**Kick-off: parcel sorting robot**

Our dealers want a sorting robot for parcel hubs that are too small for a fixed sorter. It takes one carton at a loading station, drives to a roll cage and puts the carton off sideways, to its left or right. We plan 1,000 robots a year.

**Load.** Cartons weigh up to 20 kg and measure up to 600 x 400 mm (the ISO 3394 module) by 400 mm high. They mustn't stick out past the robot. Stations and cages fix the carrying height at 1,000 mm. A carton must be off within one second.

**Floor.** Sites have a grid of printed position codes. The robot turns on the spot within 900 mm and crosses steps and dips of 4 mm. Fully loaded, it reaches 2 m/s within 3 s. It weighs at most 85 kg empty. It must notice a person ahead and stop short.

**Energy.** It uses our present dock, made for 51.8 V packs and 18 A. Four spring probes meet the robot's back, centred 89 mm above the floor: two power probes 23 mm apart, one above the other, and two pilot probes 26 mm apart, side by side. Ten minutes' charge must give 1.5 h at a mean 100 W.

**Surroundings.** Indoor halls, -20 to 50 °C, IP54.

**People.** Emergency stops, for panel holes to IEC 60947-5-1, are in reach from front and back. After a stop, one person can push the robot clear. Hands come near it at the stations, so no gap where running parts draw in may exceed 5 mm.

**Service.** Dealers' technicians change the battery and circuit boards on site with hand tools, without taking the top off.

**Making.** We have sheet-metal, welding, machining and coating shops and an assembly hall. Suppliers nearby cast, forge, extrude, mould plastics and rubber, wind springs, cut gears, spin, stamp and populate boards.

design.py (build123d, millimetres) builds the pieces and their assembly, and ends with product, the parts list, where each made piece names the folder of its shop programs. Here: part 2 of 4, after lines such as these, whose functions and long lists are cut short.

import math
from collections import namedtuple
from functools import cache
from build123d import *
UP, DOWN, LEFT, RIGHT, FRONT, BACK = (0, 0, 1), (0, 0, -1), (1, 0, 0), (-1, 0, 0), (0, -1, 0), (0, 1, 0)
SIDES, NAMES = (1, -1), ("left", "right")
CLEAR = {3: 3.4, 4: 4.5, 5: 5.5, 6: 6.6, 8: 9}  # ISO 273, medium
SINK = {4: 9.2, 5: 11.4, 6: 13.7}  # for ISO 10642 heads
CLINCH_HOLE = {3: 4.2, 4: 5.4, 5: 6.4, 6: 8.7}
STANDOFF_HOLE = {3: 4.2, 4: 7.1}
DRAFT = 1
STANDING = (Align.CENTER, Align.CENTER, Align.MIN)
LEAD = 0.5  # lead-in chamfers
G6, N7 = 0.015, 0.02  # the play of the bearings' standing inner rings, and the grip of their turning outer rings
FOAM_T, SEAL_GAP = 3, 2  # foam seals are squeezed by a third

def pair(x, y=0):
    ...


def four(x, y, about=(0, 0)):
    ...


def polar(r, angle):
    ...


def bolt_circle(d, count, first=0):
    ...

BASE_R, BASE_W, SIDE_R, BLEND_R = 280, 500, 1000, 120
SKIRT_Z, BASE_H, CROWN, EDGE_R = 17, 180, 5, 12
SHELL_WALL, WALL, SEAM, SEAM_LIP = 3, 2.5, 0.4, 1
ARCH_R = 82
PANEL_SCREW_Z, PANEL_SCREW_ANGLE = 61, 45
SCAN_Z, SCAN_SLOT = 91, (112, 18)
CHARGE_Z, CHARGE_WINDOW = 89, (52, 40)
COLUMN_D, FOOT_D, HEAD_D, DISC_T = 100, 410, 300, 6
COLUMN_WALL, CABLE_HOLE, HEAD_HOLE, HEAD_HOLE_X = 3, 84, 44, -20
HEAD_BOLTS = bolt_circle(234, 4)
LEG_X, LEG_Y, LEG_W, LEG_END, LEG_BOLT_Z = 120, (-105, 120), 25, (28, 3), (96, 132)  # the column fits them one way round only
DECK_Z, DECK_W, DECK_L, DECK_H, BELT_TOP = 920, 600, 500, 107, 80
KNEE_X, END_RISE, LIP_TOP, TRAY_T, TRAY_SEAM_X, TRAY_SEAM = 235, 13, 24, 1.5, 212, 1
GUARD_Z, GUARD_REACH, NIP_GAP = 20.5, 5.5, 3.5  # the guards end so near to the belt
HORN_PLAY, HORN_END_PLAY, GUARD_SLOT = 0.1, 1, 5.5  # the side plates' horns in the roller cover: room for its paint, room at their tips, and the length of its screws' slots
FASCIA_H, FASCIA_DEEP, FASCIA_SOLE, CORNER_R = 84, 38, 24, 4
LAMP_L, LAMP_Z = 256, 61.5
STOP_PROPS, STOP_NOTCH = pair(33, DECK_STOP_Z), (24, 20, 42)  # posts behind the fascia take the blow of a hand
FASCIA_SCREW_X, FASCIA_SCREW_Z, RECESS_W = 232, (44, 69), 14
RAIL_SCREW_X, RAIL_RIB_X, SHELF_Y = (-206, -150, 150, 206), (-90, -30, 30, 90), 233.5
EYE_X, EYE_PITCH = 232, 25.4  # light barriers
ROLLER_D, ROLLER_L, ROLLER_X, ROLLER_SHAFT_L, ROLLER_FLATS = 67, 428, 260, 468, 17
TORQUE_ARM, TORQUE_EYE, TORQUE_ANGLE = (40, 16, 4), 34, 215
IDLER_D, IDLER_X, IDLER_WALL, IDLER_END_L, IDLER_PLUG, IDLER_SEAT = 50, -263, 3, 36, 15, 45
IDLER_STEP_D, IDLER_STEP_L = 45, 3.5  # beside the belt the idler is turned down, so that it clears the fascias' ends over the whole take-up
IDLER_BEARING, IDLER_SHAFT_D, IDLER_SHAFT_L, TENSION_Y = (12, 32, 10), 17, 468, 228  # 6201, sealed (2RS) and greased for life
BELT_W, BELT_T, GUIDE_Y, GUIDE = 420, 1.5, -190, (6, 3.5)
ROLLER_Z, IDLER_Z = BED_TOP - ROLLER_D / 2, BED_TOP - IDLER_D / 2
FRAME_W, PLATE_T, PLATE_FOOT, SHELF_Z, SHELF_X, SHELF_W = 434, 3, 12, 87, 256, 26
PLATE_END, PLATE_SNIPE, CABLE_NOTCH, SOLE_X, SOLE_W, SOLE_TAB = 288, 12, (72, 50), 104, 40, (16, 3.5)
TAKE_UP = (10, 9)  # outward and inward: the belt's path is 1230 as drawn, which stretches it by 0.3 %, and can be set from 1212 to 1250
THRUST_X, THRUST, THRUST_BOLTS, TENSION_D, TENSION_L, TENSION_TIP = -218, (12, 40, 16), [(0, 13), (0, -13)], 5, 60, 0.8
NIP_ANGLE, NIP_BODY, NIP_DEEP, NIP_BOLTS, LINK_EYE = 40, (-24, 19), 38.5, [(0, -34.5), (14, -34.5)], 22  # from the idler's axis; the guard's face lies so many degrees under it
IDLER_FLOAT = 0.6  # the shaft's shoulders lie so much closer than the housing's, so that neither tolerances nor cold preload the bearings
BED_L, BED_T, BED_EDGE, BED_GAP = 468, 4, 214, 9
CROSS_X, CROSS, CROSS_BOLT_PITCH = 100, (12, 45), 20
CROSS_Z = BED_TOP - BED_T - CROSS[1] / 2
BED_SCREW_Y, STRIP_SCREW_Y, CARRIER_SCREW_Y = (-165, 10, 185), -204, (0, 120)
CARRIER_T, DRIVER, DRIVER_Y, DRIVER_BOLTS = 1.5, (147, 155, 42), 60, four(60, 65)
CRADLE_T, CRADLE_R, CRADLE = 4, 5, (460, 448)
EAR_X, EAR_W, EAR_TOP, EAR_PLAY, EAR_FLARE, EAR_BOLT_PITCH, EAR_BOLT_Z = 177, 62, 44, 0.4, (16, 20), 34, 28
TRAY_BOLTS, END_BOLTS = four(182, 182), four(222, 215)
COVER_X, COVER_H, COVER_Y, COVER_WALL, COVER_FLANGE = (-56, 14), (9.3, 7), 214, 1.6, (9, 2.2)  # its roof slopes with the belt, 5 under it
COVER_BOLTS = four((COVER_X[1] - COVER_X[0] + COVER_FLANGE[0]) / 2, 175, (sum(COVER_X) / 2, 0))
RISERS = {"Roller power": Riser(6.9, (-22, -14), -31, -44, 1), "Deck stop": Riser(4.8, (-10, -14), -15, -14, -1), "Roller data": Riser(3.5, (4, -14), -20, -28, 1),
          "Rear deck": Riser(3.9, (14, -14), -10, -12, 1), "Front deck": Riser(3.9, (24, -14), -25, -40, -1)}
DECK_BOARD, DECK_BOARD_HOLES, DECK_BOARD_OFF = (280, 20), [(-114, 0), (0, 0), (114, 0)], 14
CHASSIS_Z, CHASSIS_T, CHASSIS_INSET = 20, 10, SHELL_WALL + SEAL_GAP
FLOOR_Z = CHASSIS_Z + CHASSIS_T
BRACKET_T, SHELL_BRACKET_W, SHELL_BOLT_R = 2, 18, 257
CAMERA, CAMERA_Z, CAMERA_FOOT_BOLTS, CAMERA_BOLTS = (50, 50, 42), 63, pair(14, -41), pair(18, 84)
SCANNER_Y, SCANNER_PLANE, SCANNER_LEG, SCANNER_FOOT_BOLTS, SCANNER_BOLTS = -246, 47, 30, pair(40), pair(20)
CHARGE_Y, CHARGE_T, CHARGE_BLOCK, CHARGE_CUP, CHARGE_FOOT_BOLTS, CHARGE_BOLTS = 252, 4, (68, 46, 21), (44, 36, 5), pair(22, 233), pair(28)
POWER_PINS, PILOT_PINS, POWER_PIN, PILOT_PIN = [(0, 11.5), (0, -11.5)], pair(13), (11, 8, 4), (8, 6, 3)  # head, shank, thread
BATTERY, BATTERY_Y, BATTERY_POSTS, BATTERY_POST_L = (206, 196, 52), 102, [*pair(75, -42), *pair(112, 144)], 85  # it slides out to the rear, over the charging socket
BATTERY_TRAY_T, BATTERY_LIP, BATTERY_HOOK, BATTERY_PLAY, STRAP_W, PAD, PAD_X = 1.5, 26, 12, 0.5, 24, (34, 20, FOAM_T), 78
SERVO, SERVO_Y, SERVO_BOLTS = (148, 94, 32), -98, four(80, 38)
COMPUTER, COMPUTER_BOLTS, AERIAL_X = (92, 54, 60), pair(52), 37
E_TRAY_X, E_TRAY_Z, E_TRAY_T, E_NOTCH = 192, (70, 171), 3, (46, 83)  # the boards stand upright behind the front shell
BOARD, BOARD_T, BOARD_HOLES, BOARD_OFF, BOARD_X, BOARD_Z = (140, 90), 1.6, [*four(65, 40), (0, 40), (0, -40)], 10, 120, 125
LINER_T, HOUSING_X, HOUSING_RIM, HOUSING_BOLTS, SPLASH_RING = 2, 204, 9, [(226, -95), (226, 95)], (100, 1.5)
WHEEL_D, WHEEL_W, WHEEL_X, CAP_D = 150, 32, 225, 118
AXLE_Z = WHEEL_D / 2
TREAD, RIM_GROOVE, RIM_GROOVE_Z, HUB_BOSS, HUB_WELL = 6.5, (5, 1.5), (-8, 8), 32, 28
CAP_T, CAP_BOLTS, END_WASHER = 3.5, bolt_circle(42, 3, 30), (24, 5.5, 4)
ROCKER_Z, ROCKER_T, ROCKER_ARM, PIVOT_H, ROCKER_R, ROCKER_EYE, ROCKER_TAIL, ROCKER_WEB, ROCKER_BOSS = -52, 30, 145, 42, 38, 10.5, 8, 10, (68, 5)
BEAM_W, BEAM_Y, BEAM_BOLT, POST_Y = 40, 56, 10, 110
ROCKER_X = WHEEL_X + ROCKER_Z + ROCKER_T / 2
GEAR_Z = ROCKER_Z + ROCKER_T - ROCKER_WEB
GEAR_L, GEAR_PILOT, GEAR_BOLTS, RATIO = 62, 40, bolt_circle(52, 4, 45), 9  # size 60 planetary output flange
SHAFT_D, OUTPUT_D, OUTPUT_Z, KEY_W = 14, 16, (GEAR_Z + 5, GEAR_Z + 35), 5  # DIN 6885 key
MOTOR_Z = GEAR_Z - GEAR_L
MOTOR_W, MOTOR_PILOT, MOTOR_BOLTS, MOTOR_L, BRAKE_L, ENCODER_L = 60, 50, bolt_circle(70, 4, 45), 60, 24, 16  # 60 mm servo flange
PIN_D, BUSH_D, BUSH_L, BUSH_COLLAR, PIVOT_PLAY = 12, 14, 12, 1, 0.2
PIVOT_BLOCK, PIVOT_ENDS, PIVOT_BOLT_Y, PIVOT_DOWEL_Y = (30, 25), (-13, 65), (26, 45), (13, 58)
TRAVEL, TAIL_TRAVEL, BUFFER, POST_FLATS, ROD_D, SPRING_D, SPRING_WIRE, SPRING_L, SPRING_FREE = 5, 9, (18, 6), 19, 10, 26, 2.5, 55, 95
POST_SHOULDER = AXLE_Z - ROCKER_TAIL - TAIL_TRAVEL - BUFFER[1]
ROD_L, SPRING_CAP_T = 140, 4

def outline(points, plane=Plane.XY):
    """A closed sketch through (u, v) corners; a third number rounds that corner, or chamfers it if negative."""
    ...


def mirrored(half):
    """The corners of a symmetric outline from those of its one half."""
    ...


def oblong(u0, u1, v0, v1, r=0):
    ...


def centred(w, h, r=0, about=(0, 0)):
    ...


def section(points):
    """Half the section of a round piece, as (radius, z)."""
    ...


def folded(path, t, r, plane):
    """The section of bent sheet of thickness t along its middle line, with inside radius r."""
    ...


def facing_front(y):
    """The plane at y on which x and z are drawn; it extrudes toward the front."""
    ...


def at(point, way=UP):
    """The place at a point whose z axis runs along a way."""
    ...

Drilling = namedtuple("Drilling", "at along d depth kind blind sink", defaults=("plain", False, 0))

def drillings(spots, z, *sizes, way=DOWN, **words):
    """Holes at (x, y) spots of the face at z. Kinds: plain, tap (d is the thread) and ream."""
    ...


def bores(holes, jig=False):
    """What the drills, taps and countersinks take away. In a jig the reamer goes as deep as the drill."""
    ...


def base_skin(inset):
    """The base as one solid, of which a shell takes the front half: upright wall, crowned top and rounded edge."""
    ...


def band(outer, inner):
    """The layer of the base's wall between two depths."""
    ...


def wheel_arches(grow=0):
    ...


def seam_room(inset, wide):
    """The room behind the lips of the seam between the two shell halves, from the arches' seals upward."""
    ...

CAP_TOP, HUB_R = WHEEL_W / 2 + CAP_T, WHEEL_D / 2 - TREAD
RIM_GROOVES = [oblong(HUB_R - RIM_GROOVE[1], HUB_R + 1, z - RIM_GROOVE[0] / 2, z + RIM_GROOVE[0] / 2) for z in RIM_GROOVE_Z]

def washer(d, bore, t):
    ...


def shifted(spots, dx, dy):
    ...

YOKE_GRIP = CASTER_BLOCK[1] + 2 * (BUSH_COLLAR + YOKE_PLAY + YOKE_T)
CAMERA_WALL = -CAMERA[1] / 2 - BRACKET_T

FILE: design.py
def make_camera_bracket():
    mid, top = BRACKET_T / 2, CAMERA_Z + CAMERA[2] - FLOOR_Z
    with BuildPart() as bracket:
        extrude(folded([(CAMERA_FOOT_BOLTS[0][1] - 9, mid), (CAMERA_WALL + mid, mid), (CAMERA_WALL + mid, top)], BRACKET_T, BRACKET_T, Plane.YZ), CAMERA[0] / 2, both=True)
        with Locations(CAMERA_FOOT_BOLTS):
            Hole(CLEAR[5] / 2)
        with BuildSketch(Plane.XZ):
            with Locations(shifted(CAMERA_BOLTS, 0, -FLOOR_Z)):
                Circle(CLEAR[4] / 2)
            with Locations((0, CAMERA_BOLTS[0][1] - FLOOR_Z)):
                RectangleRounded(20, 16, 3)  # for the plug
        extrude(amount=30, mode=Mode.SUBTRACT)
    return bracket.part


SCANNER_Z = SCAN_Z - SCANNER_PLANE


def make_scanner_bracket():
    mid, top, end = BRACKET_T / 2, SCANNER_Z - FLOOR_Z, SCANNER_FOOT_BOLTS[0][0] + 7
    with BuildPart() as bracket:
        extrude(folded(mirrored([(-end, mid), (-SCANNER_LEG, mid), (-SCANNER_LEG, top - mid)]), BRACKET_T, BRACKET_T, Plane.XZ), 20, both=True)
        for spots, d in ((SCANNER_FOOT_BOLTS, CLEAR[5]), (SCANNER_BOLTS, CLEAR[4])):
            with Locations(spots):
                Hole(d / 2, 30)
    return bracket.part


def make_charge_bracket():
    mid, z = CHARGE_T / 2, CHARGE_Z - FLOOR_Z
    with BuildPart() as bracket:
        extrude(folded([(CHARGE_FOOT_BOLTS[0][1] - 12, mid), (CHARGE_Y - mid, mid), (CHARGE_Y - mid, z + CHARGE_BLOCK[1] / 2 + 1)], CHARGE_T, CHARGE_T, Plane.YZ), CHARGE_BLOCK[0] / 2 + 2, both=True)
        with Locations(CHARGE_FOOT_BOLTS):
            Hole(CLEAR[5] / 2, 5)
        with BuildSketch(facing_front(CHARGE_Y)):
            with Locations(shifted(CHARGE_BOLTS, 0, z)):
                Circle(CLEAR[4] / 2)
            with Locations((0, z)):
                RectangleRounded(41, 40, 8)
        extrude(amount=CHARGE_T, mode=Mode.SUBTRACT)
    return bracket.part


CHARGE_BOSS, PIN_HEAD = (39, 38, 8), 4
CHARGE_FLOOR = CHARGE_BLOCK[2] - CHARGE_CUP[2]
CHARGE_HOLES = [*drillings(POWER_PINS, CHARGE_FLOOR, POWER_PIN[1], CHARGE_FLOOR + CHARGE_BOSS[2], "ream"),
                *drillings(PILOT_PINS, CHARGE_FLOOR, PILOT_PIN[1], CHARGE_FLOOR + CHARGE_BOSS[2], "ream")]
CHARGE_TAPS = drillings(CHARGE_BOLTS, 0, 4, 12, "tap", True, way=UP)


def make_charge_block():
    with BuildPart() as block:
        extrude(outline(centred(*CHARGE_BLOCK[:2], 4)), CHARGE_BLOCK[2])
        extrude(outline(centred(*CHARGE_BOSS[:2], 7)), -CHARGE_BOSS[2])  # keeps the lugs off the bracket
        extrude(outline(centred(*CHARGE_CUP[:2], 8), Plane.XY.offset(CHARGE_FLOOR)), CHARGE_CUP[2], mode=Mode.SUBTRACT)
        add(bores(CHARGE_HOLES + CHARGE_TAPS), mode=Mode.SUBTRACT)
    return block.part


CHARGE_SEAL = centred(CHARGE_WINDOW[0] + 8, CHARGE_BLOCK[1], 8), centred(CHARGE_WINDOW[0] - 2, CHARGE_CUP[1], 4)


def make_charge_seal():
    with BuildPart() as seal:
        for corners, mode in zip(CHARGE_SEAL, (Mode.ADD, Mode.SUBTRACT)):
            extrude(outline(corners), FOAM_T, mode=mode)
    return seal.part


def contact_profile(head, shank, thread):
    """From the tapped end to the head; the shank is 0.1 tight in the block."""
    length = CHARGE_FLOOR + CHARGE_BOSS[2] + 0.5  # its knurl is rolled on the lathe, and not drawn
    return [(0, 0), (shank / 2 + 0.05, 0, -0.4), (shank / 2 + 0.05, -length), (head / 2, -length), (head / 2, -length - PIN_HEAD, -LEAD), (0, -length - PIN_HEAD)]


def contact_tap(thread):
    return Drilling((0, 0, 0), DOWN, thread, 2 * thread + 1, "tap", True)


def contact(head, shank, thread):
    with BuildPart() as pin:
        revolve(section(contact_profile(head, shank, thread)), Axis.Z)
        add(bores([contact_tap(thread)]), mode=Mode.SUBTRACT)
    return pin.part


def make_power_contact():
    return contact(*POWER_PIN)


def make_pilot_contact():
    return contact(*PILOT_PIN)


SHELL_BRACKET_R = BASE_R - 2 * WALL - 0.15


def make_shell_bracket():
    mid, wall, z = BRACKET_T / 2, SHELL_BOLT_R - SHELL_BRACKET_R, PANEL_SCREW_Z - FLOOR_Z
    with BuildPart() as bracket:
        extrude(folded([(8, mid), (wall + mid, mid), (wall + mid, z + 8)], BRACKET_T, BRACKET_T, Plane.YZ), SHELL_BRACKET_W / 2, both=True)
        Hole(CLEAR[6] / 2)
        with Locations(at((0, wall, z), FRONT)):
            Hole(CLINCH_HOLE[4] / 2)
    return bracket.part


def make_battery_tray():
    """Two guides that hook over the battery, and a stop at the front; it is open to the rear."""
    t, (wide, long, high) = BATTERY_TRAY_T, BATTERY
    front, guide, root, top = BATTERY_Y - long / 2, wide / 2 + BATTERY_PLAY + t / 2, wide / 2 - 2, high + BATTERY_PLAY + 1.5 * t
    (x0, y0), (x1, y1) = BATTERY_POSTS[::2]
    with BuildPart() as tray:
        extrude(outline(mirrored([(x0 - 10, front + 3, 2), (x0 - 10, y0 - 8, 4), (x0 + 10, y0 - 8, 4), (x0 + 10, front + 3, 2), (root, front + 3, 2),
                                  (root, y1 - 8, 2), (x1 + 8, y1 - 8, 4), (x1 + 8, y1 + 8, 4), (root, y1 + 8, 2), (root, front + long - 5, 5)])), t)
        extrude(folded(mirrored([(BATTERY_HOOK - guide, top), (-guide, top), (-guide, t / 2)]), t, t, facing_front(y1 - 18)), y1 - front - 28)
        extrude(folded([(front + 5, t / 2), (front - t / 2, t / 2), (front - t / 2, BATTERY_LIP)], t, t, Plane.YZ), x0 - 16, both=True)
        with Locations(BATTERY_POSTS):
            Hole(CLEAR[5] / 2)
    return tray.part


STRAP_Y = LEG_Y[1] + LEG_W / 2
STRAP_H = BATTERY_Y + BATTERY[1] / 2 + SEAL_GAP + BRACKET_T - STRAP_Y  # it squeezes the pads by a third


def make_battery_strap():
    """Goes round the battery's back, and is screwed to the rear legs from behind."""
    mid, leg = BRACKET_T / 2, BATTERY[0] / 2 + 1 + BRACKET_T / 2
    with BuildPart() as strap:
        extrude(folded(mirrored([(-LEG_X - 10, mid), (-leg, mid), (-leg, STRAP_H - mid)]), BRACKET_T, BRACKET_T, Plane.XZ), STRAP_W / 2, both=True)
        with Locations(pair(LEG_X)):
            Hole(CLEAR[6] / 2)
    return strap.part


PAD_OUTLINE = centred(*PAD[:2], 3)


def make_battery_pad():
    with BuildPart() as pad:
        extrude(outline(PAD_OUTLINE), PAD[2])
    return pad.part


BOARD_SPOTS = [spot for s in (-1, 1) for spot in shifted(BOARD_HOLES, s * BOARD_X, BOARD_Z)]
E_TRAY_BOLTS = [spot for z in LEG_BOLT_Z for spot in pair(LEG_X, z)]


def make_electronics_tray():
    """Stands on the front legs. Cables pass through its notch and round its ends."""
    (low, high), (notch, floor) = E_TRAY_Z, E_NOTCH
    with BuildPart() as tray:
        with BuildSketch():
            add(outline(mirrored([(E_TRAY_X, low, 5), (E_TRAY_X, high, 3), (notch, high, 5), (notch, floor, 8)])))
            for spots, d in ((E_TRAY_BOLTS, CLEAR[5]), (BOARD_SPOTS, STANDOFF_HOLE[3])):
                with Locations(spots):
                    Circle(d / 2, mode=Mode.SUBTRACT)
        extrude(amount=E_TRAY_T)
    return tray.part


def bare_board(size, holes):
    with BuildPart() as board:
        extrude(outline(centred(*size, 2)), BOARD_T)
        with Locations(holes):
            Hole(1.6)
    return board.part


def make_power_board():
    return bare_board(BOARD, BOARD_HOLES)


def make_control_board():
    return bare_board(BOARD, BOARD_HOLES)


def make_deck_board():
    return bare_board(DECK_BOARD, DECK_BOARD_HOLES)


# ---------------------------------------------------------------- wheel drive and suspension

EYE = (-ROCKER_ARM, PIVOT_H - AXLE_Z)
ROCKER_REAR = [(22, ROCKER_R, 25), (BEAM_Y + BEAM_W / 2 + 2, BEAM_W / 2 + 1, 6), (POST_Y - 20, ROCKER_TAIL, 11), (POST_Y + 15, ROCKER_TAIL, 2)]
ROCKER_OUTLINE = [(EYE[0] - ROCKER_EYE, EYE[1] - ROCKER_EYE, 10), (EYE[0] - ROCKER_EYE, EYE[1] + 7, 10), (-18, ROCKER_R, 30), *ROCKER_REAR, *[(x, -y, r) for x, y, r in ROCKER_REAR[::-1]]]
ROCKER_POCKETS = [(0, 0, MOTOR_W + 2), (-58, -11, 36)]  # place and diameter: for the gearbox, and to lighten the arm
BEAM_BOLTS, BEAM_DOWELS = ([(BEAM_Y + s * BEAM_BOLT, s * way * BEAM_BOLT) for s in SIDES] for way in SIDES)
BOSS_TOP, BOSS_BORE, PILOT_DEEP, COUNTERBORE, DOWEL_L = ROCKER_T + ROCKER_BOSS[1], HUB_BOSS + 3, 4, (15, 8.5), 16


def handed(points, hand):
    """Points of the left rocker, for either one: on the right axle y points down."""
    return [(p[0], hand * p[1], *p[2:]) for p in points]


def rocker_holes(hand):
    """Those drilled from its inner face, those from its outer face, and the one for the spring's rod."""
    return ([*drillings(handed([EYE], hand), 0, BUSH_D, ROCKER_T, "ream", sink=BUSH_D + 2 * LEAD, way=UP), *drillings(handed(BEAM_BOLTS, hand), 0, CLEAR[8], ROCKER_T, way=UP),
             *drillings(handed(BEAM_DOWELS, hand), 0, 6.05, 10, "ream", True, 7, way=UP)],
            drillings(GEAR_BOLTS, BOSS_TOP, CLEAR[5], ROCKER_WEB + ROCKER_BOSS[1], sink=SINK[5]),
            [Drilling((POST_Y, ROCKER_TAIL, ROCKER_T / 2), FRONT, ROD_D + 3.5, 2 * ROCKER_TAIL)])


def rocker(hand):
    floor = ROCKER_T - ROCKER_WEB
    with BuildPart() as arm:
        extrude(outline(handed(ROCKER_OUTLINE, hand)), ROCKER_T)
        Cylinder(ROCKER_BOSS[0] / 2, BOSS_TOP, align=STANDING)
        for x, y, d in handed(ROCKER_POCKETS, hand):
            with Locations((x, y)):
                Cylinder(d / 2, floor, align=STANDING, mode=Mode.SUBTRACT)
        Cylinder(GEAR_PILOT / 2, floor + PILOT_DEEP, align=STANDING, mode=Mode.SUBTRACT)
        Hole(BOSS_BORE / 2)
        with Locations([(x, y, ROCKER_T) for x, y in handed(BEAM_BOLTS, hand)]):
            Cylinder(COUNTERBORE[0] / 2, 2 * COUNTERBORE[1], mode=Mode.SUBTRACT)
        add(bores(sum(rocker_holes(hand), [])), mode=Mode.SUBTRACT)
        rims = arm.edges().filter_by(GeomType.CIRCLE)
        chamfer([e for e in rims if (round(2 * e.radius), round(e.arc_center.Z)) in ((GEAR_PILOT, floor), (BUSH_D, ROCKER_T))], LEAD)
    return arm.part


def make_rocker():
    return rocker(1)


def make_right_rocker():
    return rocker(-1)


BEAM_L = 2 * ROCKER_X - ROCKER_T
BEAM_HOLES = [Drilling((s * BEAM_L / 2, y - BEAM_Y, z), (-s, 0, 0), *sizes) for s in SIDES
              for spots, sizes in ((BEAM_BOLTS, (8, 22, "tap", True)), (BEAM_DOWELS, (5.98, DOWEL_L / 2 + 1, "ream", True))) for y, z in spots]


def make_axle_beam():
    with BuildPart() as beam:
        Box(BEAM_L, BEAM_W, BEAM_W)
        add(bores(BEAM_HOLES, jig=True), mode=Mode.SUBTRACT)
    return beam.part


PIVOT_SECTION = mirrored([(PIVOT_BLOCK[0] / 2, 0), (PIVOT_BLOCK[0] / 2, PIVOT_BLOCK[1] - 2), (PIVOT_BLOCK[0] / 2 - 2, PIVOT_BLOCK[1])])  # the bevels lead the axle down over it
PIVOT_HOLES = [*drillings([(0, y) for y in PIVOT_BOLT_Y], 0, 8, PIVOT_BLOCK[1], "tap", way=UP), *drillings([(0, y) for y in PIVOT_DOWEL_Y], 0, 6.05, 10, "ream", True, 7, way=UP)]
PIVOT_BORE = Drilling((PIVOT_BLOCK[0] / 2, 0, PIVOT_H - FLOOR_Z), RIGHT, PIN_D, PIVOT_BLOCK[0], "ream")


def make_pivot_block():
    with BuildPart() as block:
        extrude(outline(PIVOT_SECTION, facing_front(PIVOT_ENDS[1])), PIVOT_ENDS[1] - PIVOT_ENDS[0])
        add(bores([*PIVOT_HOLES, PIVOT_BORE]), mode=Mode.SUBTRACT)
    return block.part


PIN_GRIP = ROCKER_T + 2 * (BUSH_COLLAR + PIVOT_PLAY) + PIVOT_BLOCK[0]
PIN_FIT, PIN_HEAD_SIZE, PIN_TIP, CLIP_PLAY, CLIP_GROOVE = PIN_D - 0.05, (16, 3), 5, 0.4, (9, 1.2)  # DIN 6799 size 9


def clevis_pin(grip):
    r, (head, high), clip = PIN_FIT / 2, PIN_HEAD_SIZE, grip + CLIP_PLAY
    with BuildPart() as pin:
        revolve(section([(0, -high), (head / 2, -high), (head / 2, 0), (r, 0, 0.4), (r, grip + PIN_TIP, -1), (0, grip + PIN_TIP)]), Axis.Z)
        revolve(section(oblong(CLIP_GROOVE[0] / 2, PIN_D, clip, clip + CLIP_GROOVE[1])), Axis.Z, mode=Mode.SUBTRACT)
    return pin.part


def make_pivot_pin():
    return clevis_pin(PIN_GRIP)


def make_caster_pin():
    return clevis_pin(YOKE_GRIP)


POST_HOLE = Drilling((0, 0, 0), UP, ROD_D, POST_SHOULDER - FLOOR_Z, "tap", sink=ROD_D + 1)


def make_post_foot():
    """Locks the spring's rod in the chassis and carries the lower buffer."""
    with BuildPart() as foot:
        with BuildSketch():
            RegularPolygon(POST_FLATS / 2, 6, major_radius=False)
        extrude(amount=POST_HOLE.depth)
        add(bores([POST_HOLE]), mode=Mode.SUBTRACT)
    return foot.part


SPIGOT_L = SPRING_L - TAIL_TRAVEL - BUFFER[1]
SPRING_CAP_BORE = ROD_D + 0.5
SPRING_CAP_PROFILE = [(SPRING_CAP_BORE / 2, -SPIGOT_L), (SPRING_D / 2 - SPRING_WIRE - 1, -SPIGOT_L, -LEAD), (SPRING_D / 2 - SPRING_WIRE - 0.3, 0), (SPRING_D / 2 + 1, 0, -LEAD), (SPRING_D / 2 + 1, SPRING_CAP_T), (SPRING_CAP_BORE / 2, SPRING_CAP_T)]


def turned(profile, holes=()):
    with BuildPart() as piece:
        revolve(section(profile), Axis.Z)
        if holes:
            add(bores(holes), mode=Mode.SUBTRACT)
    return piece.part


def make_spring_cap():
    return turned(SPRING_CAP_PROFILE)


def make_wheel_spring():
    return washer(SPRING_D, SPRING_D - 2 * SPRING_WIRE, SPRING_L)


def make_buffer():
    return washer(BUFFER[0], SPRING_CAP_BORE, BUFFER[1])


HUB_FLOOR, KEYWAY_TO = OUTPUT_Z[1] + 1, OUTPUT_D / 2 + 2.3  # DIN 6885
HUB_BACK = [(HUB_BOSS / 2, OUTPUT_Z[0], -LEAD), (HUB_BOSS / 2, -WHEEL_W / 2, 1.5), (HUB_R, -WHEEL_W / 2)]
HUB_INSIDE = [(HUB_WELL / 2, WHEEL_W / 2, -LEAD), (HUB_WELL / 2, HUB_FLOOR), (OUTPUT_D / 2, HUB_FLOOR)]
HUB_HOLES = drillings(CAP_BOLTS, WHEEL_W / 2, 4, 9, "tap", True)


def make_wheel_hub():
    """Keyed on the gearbox's shaft. Two grooves hold the tyre sideways; a knurl and a bonding agent carry its torque."""
    with BuildPart() as hub:
        revolve(section([(OUTPUT_D / 2, OUTPUT_Z[0], -LEAD), *HUB_BACK, (HUB_R, WHEEL_W / 2), *HUB_INSIDE]), Axis.Z)
        for groove in RIM_GROOVES:  # the knurl beside them is rolled on the lathe, and not drawn
            revolve(section(groove), Axis.Z, mode=Mode.SUBTRACT)
        extrude(outline(oblong(0, KEYWAY_TO, -KEY_W / 2, KEY_W / 2)), WHEEL_W, both=True, mode=Mode.SUBTRACT)
        add(bores(HUB_HOLES), mode=Mode.SUBTRACT)
    return hub.part


def make_wheel_washer():
    return washer(*END_WASHER)


# ---------------------------------------------------------------- conveyor

PLATE_Y = FRAME_W / 2 + PLATE_T
CROSS_BOLTS = four(CROSS_X, CROSS_BOLT_PITCH / 2, (0, CROSS_Z - 4))
FASCIA_BOLTS = [spot for z in FASCIA_SCREW_Z for spot in pair(FASCIA_SCREW_X, z)]
EAR_BOLTS = [(x + t * EAR_BOLT_PITCH / 2, EAR_BOLT_Z) for x, t in four(EAR_X, 1)]
CRADLE_H = TRAY_T + CRADLE_T
EYE_BOLT_X = [s * EYE_X + t * EYE_PITCH / 2 for s in SIDES for t in SIDES]


CRADLE_HOLES = drillings(COVER_BOLTS, CRADLE_H, 3, CRADLE_T, "tap")


def make_cradle(drilled=True):
    """Carries the conveyor on the column's head. Flared ears lead it in; it stands on its plates' soles, whose tabs drop into notches."""
    mid, ear, root = TRAY_T + CRADLE_T / 2, PLATE_Y + EAR_PLAY + CRADLE_T / 2, PLATE_Y - 10
    rise, flare = polar(*EAR_FLARE)
    with BuildPart() as cradle:
        with BuildSketch(Plane.XY.offset(TRAY_T)):
            RectangleRounded(*CRADLE, 4)
            for spots, size in ((four(EAR_X, root + 20), (EAR_W + 12, 40, 2.5)), (four(SOLE_X, FRAME_W / 2 + 8), (SOLE_TAB[0] + 0.4, 20, 1)), (pair(CRADLE[0] / 2), (170, 300, 40))):
                with Locations(spots):
                    RectangleRounded(*size, mode=Mode.SUBTRACT)
            for spots, d in (([(HEAD_HOLE_X, 0)], HEAD_HOLE + 10), (HEAD_BOLTS, CLINCH_HOLE[6]), (TRAY_BOLTS + END_BOLTS, CLINCH_HOLE[4])):
                with Locations(spots):
                    Circle(d / 2, mode=Mode.SUBTRACT)
        extrude(amount=CRADLE_T)
        for x, s in four(EAR_X, 1):
            path = [(root - 1, mid), (ear, mid), (ear, EAR_TOP), (ear + flare, EAR_TOP + rise)]
            extrude(folded([(s * y, z) for y, z in path], CRADLE_T, CRADLE_R, Plane.YZ.offset(x)), EAR_W / 2, both=True)
        with BuildSketch(Plane.XZ):
            with Locations(EAR_BOLTS):
                Circle(CLEAR[6] / 2)
        extrude(amount=DECK_L, both=True, mode=Mode.SUBTRACT)
        if drilled:
            add(bores(CRADLE_HOLES), mode=Mode.SUBTRACT)
    return cradle.part


def cover_room(inset):
    (x0, x1), (h0, h1) = COVER_X, COVER_H
    with BuildPart() as room:
        extrude(outline(oblong(x0 + inset, x1 - inset, inset - COVER_Y, COVER_Y - inset, 5 - inset)), h0, taper=2 * DRAFT)
        extrude(outline([(x0, 0), (x1, 0), (x1, h1 - inset), (x0, h0 - inset)], Plane.XZ), COVER_Y, both=True, mode=Mode.INTERSECT)
        fillet(room.faces().sort_by(Axis.Z)[-1].edges(), COVER_WALL + 0.6 - inset)
    return room.part


def cover_notch(riser, grow=0):
    """The room of a cable in the cover's end wall."""
    r, lean = riser.d / 2 + grow, (riser.d + 1) * math.tan(math.radians(4 * DRAFT))
    arch = [(riser.edge - r - lean, -1), (riser.edge + r + lean, -1), (riser.edge + r, riser.d + grow, r - 0.1), (riser.edge - r, riser.d + grow, r - 0.1)]
    return Solid.extrude(outline(arch, facing_front(riser.side * (COVER_Y - 2 * COVER_WALL))), (0, riser.side * 60, 0))


def make_cable_cover():
    """Keeps the cables from the belt. It and they are bedded in sealant, which shuts the column's head against water and dust."""
    wide, t = COVER_FLANGE
    with BuildPart() as cover:
        add(cover_room(0))
        extrude(outline(oblong(COVER_X[0] - wide, COVER_X[1] + wide, 6 - COVER_Y, COVER_Y - 6, 4)), t, taper=2 * DRAFT)
        add(cover_room(COVER_WALL), mode=Mode.SUBTRACT)
        add([cover_notch(riser) for riser in RISERS.values()], mode=Mode.SUBTRACT)
        with BuildSketch():
            with Locations(COVER_BOLTS):
                SlotOverall(CLEAR[3] + 2, CLEAR[3], rotation=90)  # the plastic grows more than the cradle
        extrude(amount=t, mode=Mode.SUBTRACT)
    return cover.part


def roller_hole(play):
    """Takes the flats of the roller's M20 shaft."""
    with BuildSketch() as hole:
        Circle(10 + play / 2)
        Rectangle(21, ROLLER_FLATS + play, mode=Mode.INTERSECT)
    return hole.sketch


TORQUE_BOLT = polar(TORQUE_ARM[0], TORQUE_ANGLE)


def make_torque_arm():
    """Steel on the shaft's flats, which would wear the side plate round."""
    long, wide, t = TORQUE_ARM
    with BuildPart() as arm:
        with BuildSketch() as blank:
            Circle(TORQUE_EYE / 2)
            with Locations(polar(long / 2, TORQUE_ANGLE)):
                SlotCenterToCenter(long, wide, rotation=TORQUE_ANGLE)
            fillet([v for v in blank.vertices() if v.X < 0 and Vector(v).length < long / 2], 6)
            add(roller_hole(0.2), mode=Mode.SUBTRACT)
            with Locations(TORQUE_BOLT):
                Circle(CLEAR[6] / 2, mode=Mode.SUBTRACT)  # play to set the two arms against opposite flanks
        extrude(amount=t)
    return arm.part


def horn():
    """The side plate's end that wedges between the roller cover's floor and its lip, so that the lip keeps its gap to the belt."""
    end, off, root = (DECK_W - TRAY_T) / 2, TRAY_T / 2 + HORN_PLAY, PLATE_END - PLATE_SNIPE
    rise, tip = math.atan2(END_RISE, end - KNEE_X), DECK_W / 2 - TRAY_T - HORN_END_PLAY
    heel = KNEE_X + (PLATE_FOOT - TRAY_T / 2) / math.tan(rise) - off / math.sin(rise)
    brow = GUARD_Z + end - tip - off * math.sqrt(2)
    return outline([(root, PLATE_FOOT), (heel, PLATE_FOOT), (tip, PLATE_FOOT + (tip - heel) * math.tan(rise), 2), (tip, brow, 2), (root, brow + tip - root)], Plane.XZ)

def side_plate(notch, props):
    """Its inner face lies at y = 0; the shelf for the rail is bent outward."""
    mid, back, top = PLATE_T / 2, FRAME_W / 2, SHELF_Z - 2 * PLATE_T - 2
    sole = mirrored([(-SOLE_W / 2 - 4, PLATE_FOOT, 3), (-SOLE_W / 2, CRADLE_H), (-SOLE_TAB[0] / 2, CRADLE_H), (-SOLE_TAB[0] / 2, CRADLE_H - SOLE_TAB[1], -2)])
    with BuildPart() as plate:
        extrude(outline(mirrored([(-PLATE_END, top, 5), (-PLATE_END, PLATE_FOOT, -PLATE_SNIPE), *[(x - SOLE_X, *rest) for x, *rest in sole], (-CABLE_NOTCH[0], PLATE_FOOT, 3), *notch]), Plane.XZ), PLATE_T)
        extrude(horn(), PLATE_T)
        extrude(folded([(-mid, top - 1), (-mid, SHELF_Z - mid), (-SHELF_W, SHELF_Z - mid)], PLATE_T, PLATE_T, Plane.YZ), SHELF_X, both=True)
        with BuildSketch(Plane.XZ):
            add(Pos(ROLLER_X, ROLLER_Z) * roller_hole(0.3))
            with Locations((IDLER_X + (TAKE_UP[1] - TAKE_UP[0]) / 2, IDLER_Z)):
                SlotCenterToCenter(sum(TAKE_UP), IDLER_BEARING[0] + 0.3)
                with Locations((NIP_BOLTS[1][0] / 2, NIP_BOLTS[1][1])):  # the guard goes with the idler
                    SlotCenterToCenter(sum(TAKE_UP) + NIP_BOLTS[1][0], CLEAR[4])
            for spots, d in ((CROSS_BOLTS + shifted(THRUST_BOLTS, THRUST_X, IDLER_Z), CLEAR[6]), (EAR_BOLTS + shifted([TORQUE_BOLT], ROLLER_X, ROLLER_Z), CLINCH_HOLE[5]),
                             (FASCIA_BOLTS + props, STANDOFF_HOLE[4]), (shifted(DECK_BOARD_HOLES, 0, LAMP_Z), STANDOFF_HOLE[3])):
                with Locations(spots):
                    Circle(d / 2)
        extrude(amount=PLATE_T, mode=Mode.SUBTRACT)
        with BuildSketch(Plane.XY.offset(SHELF_Z)):
            with Locations([(x, back - SHELF_Y) for x in (*RAIL_SCREW_X, *EYE_BOLT_X)]):
                Circle(CLINCH_HOLE[3] / 2)
            with Locations(pair(EYE_X - 54, -SHELF_W)):  # for the light barrier's lead
                RectangleRounded(26, 22, 4)
        extrude(amount=-PLATE_T, mode=Mode.SUBTRACT)
    return plate.part


def make_front_plate():
    wide, low, high = STOP_NOTCH
    return side_plate([(-CABLE_NOTCH[0], low, 4), (-wide, low, 4), (-wide, high, 8)], STOP_PROPS)


def make_rear_plate():
    with BuildPart() as plate:
        add(side_plate([(-CABLE_NOTCH[0], CABLE_NOTCH[1], 8)], []).mirror(Plane.XZ))
    return plate.part


DIMPLE = Drilling((-THRUST[0] / 2, 0, TENSION_Y - PLATE_Y), LEFT, 3, 4, blind=True, sink=8)  # the screw's chamfered tip centres itself in the countersink
THRUST_HOLES = [*drillings(THRUST_BOLTS, THRUST[2], 6, THRUST[2], "tap"), DIMPLE]
TENSION_X = THRUST_X - THRUST[0] / 2 + (DIMPLE.sink - TENSION_D) / 2 + TENSION_TIP - TENSION_L


def make_thrust_block():
    """A tension screw runs through the idler's shaft and pushes on it, so the belt's pull goes along the side plate."""
    with BuildPart() as block:
        Box(*THRUST, align=STANDING)
        add(bores(THRUST_HOLES), mode=Mode.SUBTRACT)
    return block.part


NIP_R, NIP_CHIN = IDLER_D / 2 + BELT_T + NIP_GAP, LIP_TOP + 1 - IDLER_Z
NIP_SECTION = [(*polar(-NIP_R, NIP_ANGLE), 0.5), (NIP_CHIN / math.tan(math.radians(NIP_ANGLE)), NIP_CHIN, 0.8), (NIP_BODY[0], NIP_CHIN, 1), (NIP_BODY[0], -NIP_DEEP, 3),
               (NIP_BODY[1], -NIP_DEEP, 1), (NIP_BODY[1], -NIP_R - 0.5, 1), (-NIP_R * math.tan(math.radians(45 - NIP_ANGLE / 2)), -NIP_R, NIP_R - 2)]
NIP_HOLES = [Drilling((x, s * FRAME_W / 2, z), (0, -s, 0), 4, 9, "tap", True) for s in SIDES for x, z in NIP_BOLTS]
NIP_RELIEFS = [centred(30, 30, 5, (NIP_BODY[0] + 1 - 15, s * (DECK_L / 2 - FASCIA_DEEP - 4 + 15))) for s in SIDES]  # for the fascias' ends


def make_nip_guard():
    """Drawn about the idler's axis. Its face stands square to the belt, so that it makes no wedge; its nose shuts the gap to the end cover's lip."""
    with BuildPart() as guard:
        extrude(outline(NIP_SECTION, Plane.XZ), FRAME_W / 2, both=True)
        for relief in NIP_RELIEFS:
            extrude(outline(relief), NIP_CHIN - 1.5, mode=Mode.SUBTRACT)
        add(bores(NIP_HOLES), mode=Mode.SUBTRACT)
    return guard.part


def make_guard_link():
    """Hangs on the idler's shaft, so that the guard keeps its gap when the belt is tensioned."""
    r, (x, z) = LINK_EYE / 2, NIP_BOLTS[1]
    with BuildPart() as link:
        extrude(outline([(-r, r, 8), (-r, z - 6, 5), (x + 6, z - 6, 5), (x + 6, z + 6, 10), (r, -r, 10), (r, r, 8)]), BRACKET_T)
        Hole(IDLER_BEARING[0] / 2 + 0.15)
        with Locations(NIP_BOLTS):
            Hole(CLEAR[4] / 2)
    return link.part


CROSS_TOP_HOLES = drillings([(0, y) for y in (*BED_SCREW_Y, STRIP_SCREW_Y)], CROSS[1] / 2, 4, 7.5, "tap", True)
CROSS_HOLES = [*drillings([(0, y) for y in CARRIER_SCREW_Y], -CROSS[1] / 2, 4, 8, "tap", True, way=UP),
               *[Drilling((0, s * FRAME_W / 2, z - CROSS_Z), (0, -s, 0), 6, 11, "tap", True) for s in SIDES for _, z in CROSS_BOLTS[:2]]]


def make_cross_member():
    with BuildPart() as member:
        Box(CROSS[0], FRAME_W, CROSS[1])
        add(bores(CROSS_TOP_HOLES + CROSS_HOLES), mode=Mode.SUBTRACT)
    return member.part


BED_HOLES = drillings([spot for y in BED_SCREW_Y for spot in pair(CROSS_X, y)], BED_T, CLEAR[4], BED_T, sink=SINK[4])
STRIP_HOLES = drillings(pair(CROSS_X, STRIP_SCREW_Y), BED_T, CLEAR[4], BED_T, sink=SINK[4])


def bed(y0, y1, holes):
    with BuildPart() as plate:
        extrude(outline(oblong(-BED_L / 2, BED_L / 2, y0, y1, 5)), BED_T)
        if holes:
            add(bores(holes), mode=Mode.SUBTRACT)
    return plate.part


def make_slider_bed(drilled=True):
    return bed(GUIDE_Y + BED_GAP / 2, BED_EDGE, BED_HOLES * drilled)


def make_bed_strip(drilled=True):
    """The belt's guide strip runs between this and the bed."""
    return bed(-BED_EDGE, GUIDE_Y - BED_GAP / 2, STRIP_HOLES * drilled)


CARRIER_SPOTS = [spot for y in CARRIER_SCREW_Y for spot in pair(CROSS_X, y - DRIVER_Y)]


def make_driver_carrier():
    with BuildPart() as carrier:
        extrude(outline(centred(2 * CROSS_X + 16, DRIVER[1], 5)), CARRIER_T)
        with Locations(CARRIER_SPOTS + DRIVER_BOLTS):
            Hole(CLEAR[4] / 2)
    return carrier.part


IDLER_TUBE_L = ROLLER_L - 2 * IDLER_END_L
GROOVE_AT, GROOVE = ROLLER_L / 2 + GUIDE_Y, (9, 4.5)


def make_idler_tube():
    with BuildPart() as tube:
        add(washer(IDLER_D, IDLER_D - 2 * IDLER_WALL, IDLER_TUBE_L))
        with Locations((0, 0, 0), (0, 0, IDLER_TUBE_L)):
            Cylinder(IDLER_SEAT / 2, 2 * (IDLER_PLUG + 1), mode=Mode.SUBTRACT)
    return tube.part


IDLER_END_BORE, IDLER_END_SEAT, JOURNAL_D = IDLER_BEARING[1] - 5, IDLER_BEARING[1] - N7, IDLER_BEARING[0] - G6
IDLER_END_STEP = [(IDLER_D / 2, -IDLER_STEP_L, -LEAD), (IDLER_STEP_D / 2, -IDLER_STEP_L, 0.5), (IDLER_STEP_D / 2, 0, -LEAD)]
IDLER_END_INSIDE = [(IDLER_END_SEAT / 2, 0, -LEAD), (IDLER_END_SEAT / 2, -IDLER_BEARING[2]), (IDLER_END_BORE / 2, -IDLER_BEARING[2]), (IDLER_END_BORE / 2, -IDLER_END_L - IDLER_PLUG)]
IDLER_END_PLUG = [(IDLER_SEAT / 2 + 0.04, -IDLER_END_L - IDLER_PLUG, -1), (IDLER_SEAT / 2 + 0.04, -IDLER_END_L), (IDLER_D / 2, -IDLER_END_L)]  # 0.08 tight


def make_idler_end():
    with BuildPart() as end:
        revolve(section(IDLER_END_STEP + IDLER_END_INSIDE + IDLER_END_PLUG), Axis.Z)
        revolve(section(centred(2 * GROOVE[1], GROOVE[0], 0, (IDLER_D / 2, -GROOVE_AT))), Axis.Z, mode=Mode.SUBTRACT)
    return end.part


IDLER_SHOULDER = (ROLLER_L - IDLER_FLOAT) / 2 - IDLER_BEARING[2]
IDLER_JOURNAL = [(0, IDLER_SHAFT_L / 2), (JOURNAL_D / 2, IDLER_SHAFT_L / 2, -LEAD), (JOURNAL_D / 2, IDLER_SHOULDER), (IDLER_SHAFT_D / 2, IDLER_SHOULDER)]
TENSION_HOLES = [Drilling((-IDLER_BEARING[0] / 2, 0, s * TENSION_Y), LEFT, TENSION_D, IDLER_BEARING[0], "tap") for s in SIDES]


def make_idler_shaft():
    return turned([*IDLER_JOURNAL, *[(p[0], -p[1], *p[2:]) for p in IDLER_JOURNAL[::-1]]], TENSION_HOLES)


IDLER_SPACER = (17, IDLER_BEARING[0] + 0.2, (FRAME_W - ROLLER_L) / 2 - 0.3)


def make_idler_spacer():
    return washer(*IDLER_SPACER)


# ---------------------------------------------------------------- standard parts

CAP_HEAD = {3: (5.5, 2.5), 4: (7, 3), 5: (8.5, 4), 6: (10, 5), 8: (13, 6)}  # ISO 4762: head, key
BUTTON_HEAD = {3: (5.7, 2), 4: (7.6, 2.5), 5: (9.5, 3), 6: (10.5, 4), 8: (14, 5)}  # ISO 7380: head, key
CLINCH_BODY = {3: (6.3, 1.5), 4: (7.9, 2), 5: (8.7, 2), 6: (11, 4)}


def hexagon(flats, z=0):
    return outline(bolt_circle(flats / math.cos(math.radians(30)), 6), Plane.XY.offset(z))


def screw(head, d, length, key):
    """A shank under a head that is given as (radius, z) from the shank upward."""
    top = head[-1][1]
    with BuildPart() as piece:
        revolve(section([(0, -length), (d / 2, -length, -0.12 * d), *head, (0, top)]), Axis.Z)
        extrude(hexagon(key, top), -0.35 * d, mode=Mode.SUBTRACT)
    return piece.part


@cache
def make_cap_screw(d, length):
    head, key = CAP_HEAD[d]
    return screw([(d / 2, 0), (head / 2, 0), (head / 2, d, -0.1 * d)], d, length, key)


@cache
def make_button_screw(d, length):
    head, key = BUTTON_HEAD[d]
    return screw([(d / 2, 0), (head / 2, 0), (head / 2, 0.18 * d), (0.62 * key, 0.55 * d)], d, length, key)


@cache
def make_sunk_screw(d, length):
    return screw([(d / 2, -0.62 * d), (1.12 * d, 0)], d, length, BUTTON_HEAD[d][1])


@cache
def make_tapping_screw(d, length):
    return turned([(0, -length), (0.1 * d, -length), (d / 2, 0.8 * d - length), (d / 2, 0), (0.95 * d, 0), (0.95 * d, 0.83 * d, 0.35 * d), (0, 0.83 * d)])


@cache
def make_nut(d, flats, high):
    with BuildPart() as nut:
        extrude(hexagon(flats), high)
        Hole(d / 2)
    return nut.part


def make_tension_screw():
    with BuildPart() as bolt:
        extrude(hexagon(8), 3.5)
        revolve(section([(0, -TENSION_L), (TENSION_D / 2, -TENSION_L, -TENSION_TIP), (TENSION_D / 2, 0), (0, 0)]), Axis.Z)
    return bolt.part


def make_lock_nut():
    with BuildPart() as nut:
        extrude(hexagon(16), 8.4)
        revolve(section([(0, 8.4), (7.5, 8.4), (6.4, 11.4), (0, 11.4)]), Axis.Z)
        Hole(ROD_D / 2)
    return nut.part


@cache
def make_clinch_nut(d):
    (body, high), shank = CLINCH_BODY[d], CLINCH_HOLE[d]
    return turned([(d / 2, -0.9), (shank / 2, -0.9), (shank / 2, 0), (body / 2, 0), (body / 2, high), (d / 2, high)])


@cache
def make_standoff(d, length):
    return washer(STANDOFF_HOLE[d], d, length)


SPACER_STUD, SPACER_TAP = 7, 10


def make_hex_spacer(d, length):
    with BuildPart() as spacer:
        extrude(hexagon(d + 3), length)
        Cylinder(d / 2, 2 * SPACER_STUD)
        with Locations((0, 0, length)):
            Cylinder(d / 2, 2 * SPACER_TAP, mode=Mode.SUBTRACT)
    return spacer.part


def make_dowel():
    return turned([(0, 0), (3, 0, -0.6), (3, DOWEL_L, -0.6), (0, DOWEL_L)])


def make_spring_rod():
    return turned([(0, 0), (ROD_D / 2, 0, -0.6), (ROD_D / 2, -ROD_L, -0.6), (0, -ROD_L)])


def make_open_ring(d, groove, t, gap):
    with BuildPart() as ring:
        add(washer(d, groove, t))
        extrude(outline(oblong(0, d, -gap / 2, gap / 2)), t, mode=Mode.SUBTRACT)
    return ring.part


def make_inner_ring(bore, d, wide):
    return washer(bore + 0.32 * (d - bore), bore, wide)


def make_outer_ring(bore, d, wide):
    """With its balls and seals."""
    inner, lip = bore / 2 + 0.16 * (d - bore) + 0.03, d / 2 - 0.16 * (d - bore)
    return turned([(inner, 0.3), (lip, 0.3), (lip, 0), (d / 2, 0, -0.4), (d / 2, wide, -0.4), (lip, wide), (lip, wide - 0.3), (inner, wide - 0.3)])


def make_pivot_bush():
    r = BUSH_D / 2 + 0.02  # sold oversize for an H7 bore
    return turned([(PIN_D / 2, 1), (10, 1), (10, 0), (r, 0), (r, 1 - BUSH_L, -0.4), (PIN_D / 2, 1 - BUSH_L)])


def make_grommet():
    r = HEAD_HOLE / 2
    return turned([(r - 3, -2, 2), (r + 4, -2, 1), (r + 4, 0), (r, 0), (r, DISC_T), (r + 4, DISC_T), (r + 4, DISC_T + 2, 1), (r - 3, DISC_T + 2, 2)])


def make_cable_entry():
    """A closed grommet with a port for each cable."""
    r = CABLE_HOLE / 2
    with BuildPart() as entry:
        revolve(section([(0, -2), (r + 4, -2, 1), (r + 4, 0), (r, 0), (r, DISC_T), (r + 1.5, DISC_T), (r - 0.5, DISC_T + 2), (r - 3, DISC_T + 2), (r - 3, 2), (0, 2)]), Axis.Z)
        for riser in RISERS.values():  # each is slit to the rim, to take its cable from the side
            with Locations(riser.port):
                Hole(riser.d / 2)
    return entry.part


def make_shell_seal():
    return washer(FOOT_D + 2 * FOAM_T, FOOT_D, DISC_T - 1)


def make_skirt_seal():
    with BuildPart() as seal:
        add(band(CHASSIS_INSET - FOAM_T, CHASSIS_INSET))
        extrude(outline(oblong(-BASE_R, -ARCH_R - 1, CHASSIS_Z, FLOOR_Z), Plane.YZ), BASE_W, both=True, mode=Mode.INTERSECT)
    return seal.part


def make_seam_seal():
    with BuildPart() as seal:
        add(Pos(0, (FOAM_T - SEAL_GAP) / 2) * seam_room(SEAM_LIP + 0.1, FOAM_T))
        add(base_skin(SEAM_LIP + 0.1 + FOAM_T), mode=Mode.SUBTRACT)
        extrude(outline(oblong(FOOT_D / 2 + SEAL_GAP, BASE_W, 0, 2 * BASE_H), Plane.XZ), FOAM_T, both=True, mode=Mode.INTERSECT)
    return seal.part


def make_arch_seal():
    with BuildPart() as seal:
        add(wheel_arches(HOUSING_RIM) & band(CHASSIS_INSET - FOAM_T, CHASSIS_INSET))
        add(wheel_arches(1), mode=Mode.SUBTRACT)
        extrude(outline(oblong(-BASE_R, BASE_R, FLOOR_Z, BASE_H), Plane.YZ), BASE_W, mode=Mode.INTERSECT)
    return seal.part


TIE_MOUNT = (19, 4)


def make_tie_mount():
    side, high = TIE_MOUNT
    with BuildPart() as mount:
        extrude(outline(centred(side, side, 2)), 1.2)
        extrude(outline(centred(10, 6)), high)
        extrude(outline(oblong(-2.2, 2.2, 1.2, high - 1), Plane.XZ), 4, both=True, mode=Mode.SUBTRACT)
    return mount.part


def make_drain_strap():
    with BuildPart() as strap:  # it drags on the floor, and is drawn just clear of it
        extrude(folded([(-8, -1), (10, -1), (42, 1.2 - CHASSIS_Z), (55, 1.2 - CHASSIS_Z)], 2, 6, Plane.YZ), 8, both=True)
        Hole(CLEAR[4] / 2)
    return strap.part


# ---------------------------------------------------------------- bought units

Socket = namedtuple("Socket", "by at out row")
MOUTH = {"XT60": (16, 8.7, 8), "XT30": (10.7, 5.7, 6), "MR30": (12.2, 6, 6), "Mini-Fit 2x3": (14.3, 10.1, 9), "USB-C": (9.4, 3.8, 7), "Micro-Fit 2x1": (7.4, 4.4, 6),
         "JST XH 2": (7.8, 6.2, 5), "JST XH 3": (10.3, 6.2, 5), "JST XH 4": (12.8, 6.2, 5), "JST XH 5": (15.3, 6.2, 5), "JST XH 6": (17.8, 6.2, 5), "JST PH 2": (6.3, 5, 4.5),
         "Superseal 2": (14.5, 13.5, 12), "M8 3": (11.5, 11.5, 7), "M12 12": (15.5, 15.5, 9), "M12 power 3": (18.5, 18.5, 9)}
SOCKET_PINS = {"XT60": pair(3.6, 1.8), "Superseal 2": pair(3, 0.8), "M8 3": pair(1.7, 0.5), "M12 12": pair(1.2, 0.5), "M12 power 3": pair(2.7, 0.8)}  # place and radius
SOCKETS = {
    "Battery": {"power": Socket("XT60", (-BATTERY[0] / 2, 70, 40), RIGHT, BACK), "data": Socket("JST XH 3", (BATTERY[0] / 2, 70, 40), LEFT, BACK)},
    "Servo drive": {"left motor": Socket("Mini-Fit 2x3", (SERVO[0] / 2, 16, 17), LEFT, BACK), "right motor": Socket("Mini-Fit 2x3", (-SERVO[0] / 2, 16, 17), RIGHT, BACK),
                    "left encoder": Socket("JST XH 6", (60, -6, SERVO[2]), UP, LEFT), "right encoder": Socket("JST XH 6", (-60, -6, SERVO[2]), UP, LEFT),
                    "power": Socket("XT60", (-24, 22, SERVO[2]), UP, LEFT), "logic": Socket("JST XH 5", (-24, 4, SERVO[2]), UP, LEFT), "data": Socket("JST XH 4", (24, 10, SERVO[2]), UP, LEFT),
                    "resistor": Socket("Micro-Fit 2x1", (52, SERVO[1] / 2, 8), BACK, LEFT)},
    "Computer": {"power": Socket("Micro-Fit 2x1", (-30, COMPUTER[1] / 2, 29), BACK, LEFT), "camera": Socket("USB-C", (0, COMPUTER[1] / 2, 8), BACK, LEFT),
                 "data": Socket("JST XH 3", (30, COMPUTER[1] / 2, 29), BACK, LEFT)},
    "Laser scanner": {"io": Socket("JST XH 5", (25, 8, 24), LEFT, BACK)},
    "Floor camera": {"usb": Socket("USB-C", (0, -CAMERA[1] / 2, CAMERA_BOLTS[0][1] - CAMERA_Z), FRONT, LEFT)},
    "Roller driver": {name: Socket(by, (x, DRIVER[1] / 2, 11), BACK, LEFT) for name, by, x in (("power", "Superseal 2", -14), ("data", "M8 3", 6), ("feedback", "M12 12", 26), ("motor", "M12 power 3", 50))},
}


def mouths(unit):
    """The hollows of a unit's sockets."""
    hollows = []
    for by, point, out, row in SOCKETS[unit].values():
        pins = [Wire.make_circle(r, Plane((x, 0, 0))) for x, r in SOCKET_PINS.get(by, [])]
        opening = Plane(point, x_dir=row, z_dir=out) * Face(Wire.make_circle(MOUTH[by][0] / 2) if by.startswith(("M8", "M12")) else outline(centred(*MOUTH[by][:2])).outer_wire(), pins)
        hollows.append(Solid.extrude(opening, -Vector(out) * MOUTH[by][2]))
    return hollows


CLAMP_AT = (11.5, 5, MOTOR_Z + 11)
TAPPED = {
    "Gearbox input": [Drilling((CLAMP_AT[0], -0.6, CLAMP_AT[2]), FRONT, 4, 15, "tap")],
    "Gearbox output": drillings([(0, 0)], OUTPUT_Z[1], 5, 12.5, "tap"),  # DIN 332 DR
    "Gearbox housing": [*drillings(GEAR_BOLTS, GEAR_Z, 5, 11, "tap"), *drillings(MOTOR_BOLTS, MOTOR_Z, 5, 11, "tap", way=UP)],
    "Floor camera": [Drilling((x, -CAMERA[1] / 2, z - CAMERA_Z), BACK, 4, 8, "tap") for x, z in CAMERA_BOLTS],
    "Laser scanner": drillings(SCANNER_BOLTS, 0, 4, 8, "tap", way=UP),
    "Roller driver": drillings(DRIVER_BOLTS, 0, 4, 8, "tap", way=UP),
}
RUN = 0.04  # play of the bearings inside bought units
RING_R, SUN_R, MESH_Z = 24, 24 / (RATIO - 1), (GEAR_Z - 29, GEAR_Z - 19)


def make_gearbox_housing():
    r = MOTOR_W / 2
    with BuildPart() as housing:
        revolve(section([(0, GEAR_Z + 3), (GEAR_PILOT / 2 - 0.01, GEAR_Z + 3, -LEAD), (GEAR_PILOT / 2 - 0.01, GEAR_Z), (r, GEAR_Z, -LEAD), (r, MOTOR_Z), (0, MOTOR_Z)]), Axis.Z)
        extrude(outline(centred(MOTOR_W, MOTOR_W, 4), Plane.XY.offset(MOTOR_Z)), 20)
        revolve(section([(0, GEAR_Z + 3), (12.5, GEAR_Z + 3), (12.5, GEAR_Z - 12), (21, GEAR_Z - 12), (21, GEAR_Z - 18), (RING_R, GEAR_Z - 18), (RING_R, MESH_Z[0] - 1), (8, MESH_Z[0] - 1), (8, MOTOR_Z + 30),
                         (12.5, MOTOR_Z + 30), (12.5, MOTOR_Z + 19), (20, MOTOR_Z + 19), (20, MOTOR_Z + 3.5), (MOTOR_PILOT / 2, MOTOR_Z + 3.5), (MOTOR_PILOT / 2, MOTOR_Z), (0, MOTOR_Z)]), Axis.Z, mode=Mode.SUBTRACT)
        add(bores([*TAPPED["Gearbox housing"], Drilling((CLAMP_AT[0], r, CLAMP_AT[2]), FRONT, 9, r)]), mode=Mode.SUBTRACT)
    return housing.part


def make_gearbox_output():
    """Carrier, three planets and the keyed shaft."""
    r, (shoulder, tip) = OUTPUT_D / 2 - 0.01, OUTPUT_Z
    with BuildPart() as output:
        revolve(section([(0, tip), (r, tip, -LEAD), (r, shoulder), (12.5 - RUN, shoulder), (12.5 - RUN, GEAR_Z - 12.1), (20, GEAR_Z - 12.1), (20, MESH_Z[1]), (0, MESH_Z[1])]), Axis.Z)
        with Locations([(x, y, MESH_Z[0]) for x, y in bolt_circle(RING_R + SUN_R, 3)]):
            Cylinder((RING_R - SUN_R) / 2 - 0.15, MESH_Z[1] - MESH_Z[0], align=STANDING)
        extrude(outline(oblong(-KEY_W / 2 + 0.01, KEY_W / 2 - 0.01, tip - 27, tip - 2, 2.4), Plane.YZ), OUTPUT_D / 2 + 2)
        add(bores(TAPPED["Gearbox output"]), mode=Mode.SUBTRACT)
    return output.part


def make_gearbox_input():
    """Clamping hub and sun."""
    x, y, z = CLAMP_AT
    with BuildPart() as hub:
        revolve(section([(0, MESH_Z[1] - 0.5), (SUN_R, MESH_Z[1] - 0.5), (SUN_R, MOTOR_Z + 29.9), (12.5 - RUN, MOTOR_Z + 29.9), (12.5 - RUN, z + 7), (18, z + 7), (18, z - 6),
                         (SHAFT_D / 2, z - 6, -LEAD), (SHAFT_D / 2, MOTOR_Z + 26), (0, MOTOR_Z + 26)]), Axis.Z)
        extrude(outline(oblong(0, 20, -0.6, 0.6), Plane.XY.offset(z)), 6, both=True, mode=Mode.SUBTRACT)
        extrude(outline(oblong(0, 20, -20, 20), Plane.XY.offset(z + 6)), 1, mode=Mode.SUBTRACT)
        add(bores([Drilling(CLAMP_AT, FRONT, CLEAR[4], y), Drilling((x, y + 0.5, z), BACK, 7.6, 15), *TAPPED["Gearbox input"]]), mode=Mode.SUBTRACT)
    return hub.part


MOTOR_FLANGE, MOTOR_END, GLAND_L = 7, MOTOR_Z - MOTOR_L, 4
MOTOR_GLAND, BRAKE_GLAND, ENCODER_GLAND = ((-MOTOR_W / 2 - GLAND_L, 0, z) for z in (MOTOR_Z - 18, MOTOR_END - BRAKE_L / 2, MOTOR_END - BRAKE_L - 7))


def motor_can(z):
    return outline(centred(MOTOR_W, MOTOR_W, -17), Plane.XY.offset(z))


def make_motor_stator():
    with BuildPart() as stator:
        extrude(motor_can(MOTOR_END), MOTOR_L)
        extrude(outline(centred(MOTOR_W, MOTOR_W, 4), Plane.XY.offset(MOTOR_Z)), -MOTOR_FLANGE)
        revolve(section([(0, MOTOR_Z), (MOTOR_PILOT / 2 - 0.01, MOTOR_Z), (MOTOR_PILOT / 2 - 0.01, MOTOR_Z + 3, -LEAD), (0, MOTOR_Z + 3)]), Axis.Z)
        revolve(section([(0, MOTOR_Z + 3), (7.5, MOTOR_Z + 3), (7.5, MOTOR_Z - 8), (24, MOTOR_Z - 8), (24, MOTOR_Z - 15), (15.5, MOTOR_Z - 15), (15.5, MOTOR_END + 15), (24, MOTOR_END + 15),
                         (24, MOTOR_END + 8), (5, MOTOR_END + 8), (5, MOTOR_END), (0, MOTOR_END)]), Axis.Z, mode=Mode.SUBTRACT)
        add(bores(drillings(MOTOR_BOLTS, MOTOR_Z, CLEAR[5], MOTOR_FLANGE)), mode=Mode.SUBTRACT)
        with Locations(at(MOTOR_GLAND, LEFT)):
            Cylinder(6, GLAND_L, align=STANDING)
    return stator.part


def make_motor_rotor():
    """Shaft, magnets, brake disc and code disc."""
    code = MOTOR_END - BRAKE_L - 6
    return turned([(0, MOTOR_Z + 25), (SHAFT_D / 2, MOTOR_Z + 25, -LEAD), (SHAFT_D / 2, MOTOR_Z + 3), (7.5 - RUN, MOTOR_Z + 3), (7.5 - RUN, MOTOR_Z - 8.1), (9.5, MOTOR_Z - 8.1), (9.5, MOTOR_Z - 15), (15, MOTOR_Z - 15),
                   (15, MOTOR_END + 15), (9.5, MOTOR_END + 15), (9.5, MOTOR_END + 8.1), (5 - RUN, MOTOR_END + 8.1), (5 - RUN, MOTOR_END - 4), (21, MOTOR_END - 4), (21, MOTOR_END - 7), (4, MOTOR_END - 7),
                   (4, code), (14, code), (14, code - 1), (0, code - 1)])


def make_motor_brake():
    with BuildPart() as brake:
        extrude(motor_can(MOTOR_END), -BRAKE_L)
        revolve(section([(0, MOTOR_END), (9, MOTOR_END), (9, MOTOR_END - 3.7), (23, MOTOR_END - 3.7), (23, MOTOR_END - 7.3), (9, MOTOR_END - 7.3), (9, MOTOR_END - BRAKE_L), (0, MOTOR_END - BRAKE_L)]), Axis.Z, mode=Mode.SUBTRACT)
        with Locations(at(BRAKE_GLAND, LEFT)):
            Cylinder(3, GLAND_L, align=STANDING)
    return brake.part


def make_motor_encoder():
    z = MOTOR_END - BRAKE_L
    with BuildPart() as encoder:
        extrude(motor_can(z), -ENCODER_L)
        chamfer(encoder.edges().group_by(Axis.Z)[0], 2)
        revolve(section(oblong(0, 20, z - 9, z)), Axis.Z, mode=Mode.SUBTRACT)
        with Locations(at(ENCODER_GLAND, LEFT)):
            Cylinder(4, GLAND_L, align=STANDING)
    return encoder.part


CASTER_PLATE_T = 3
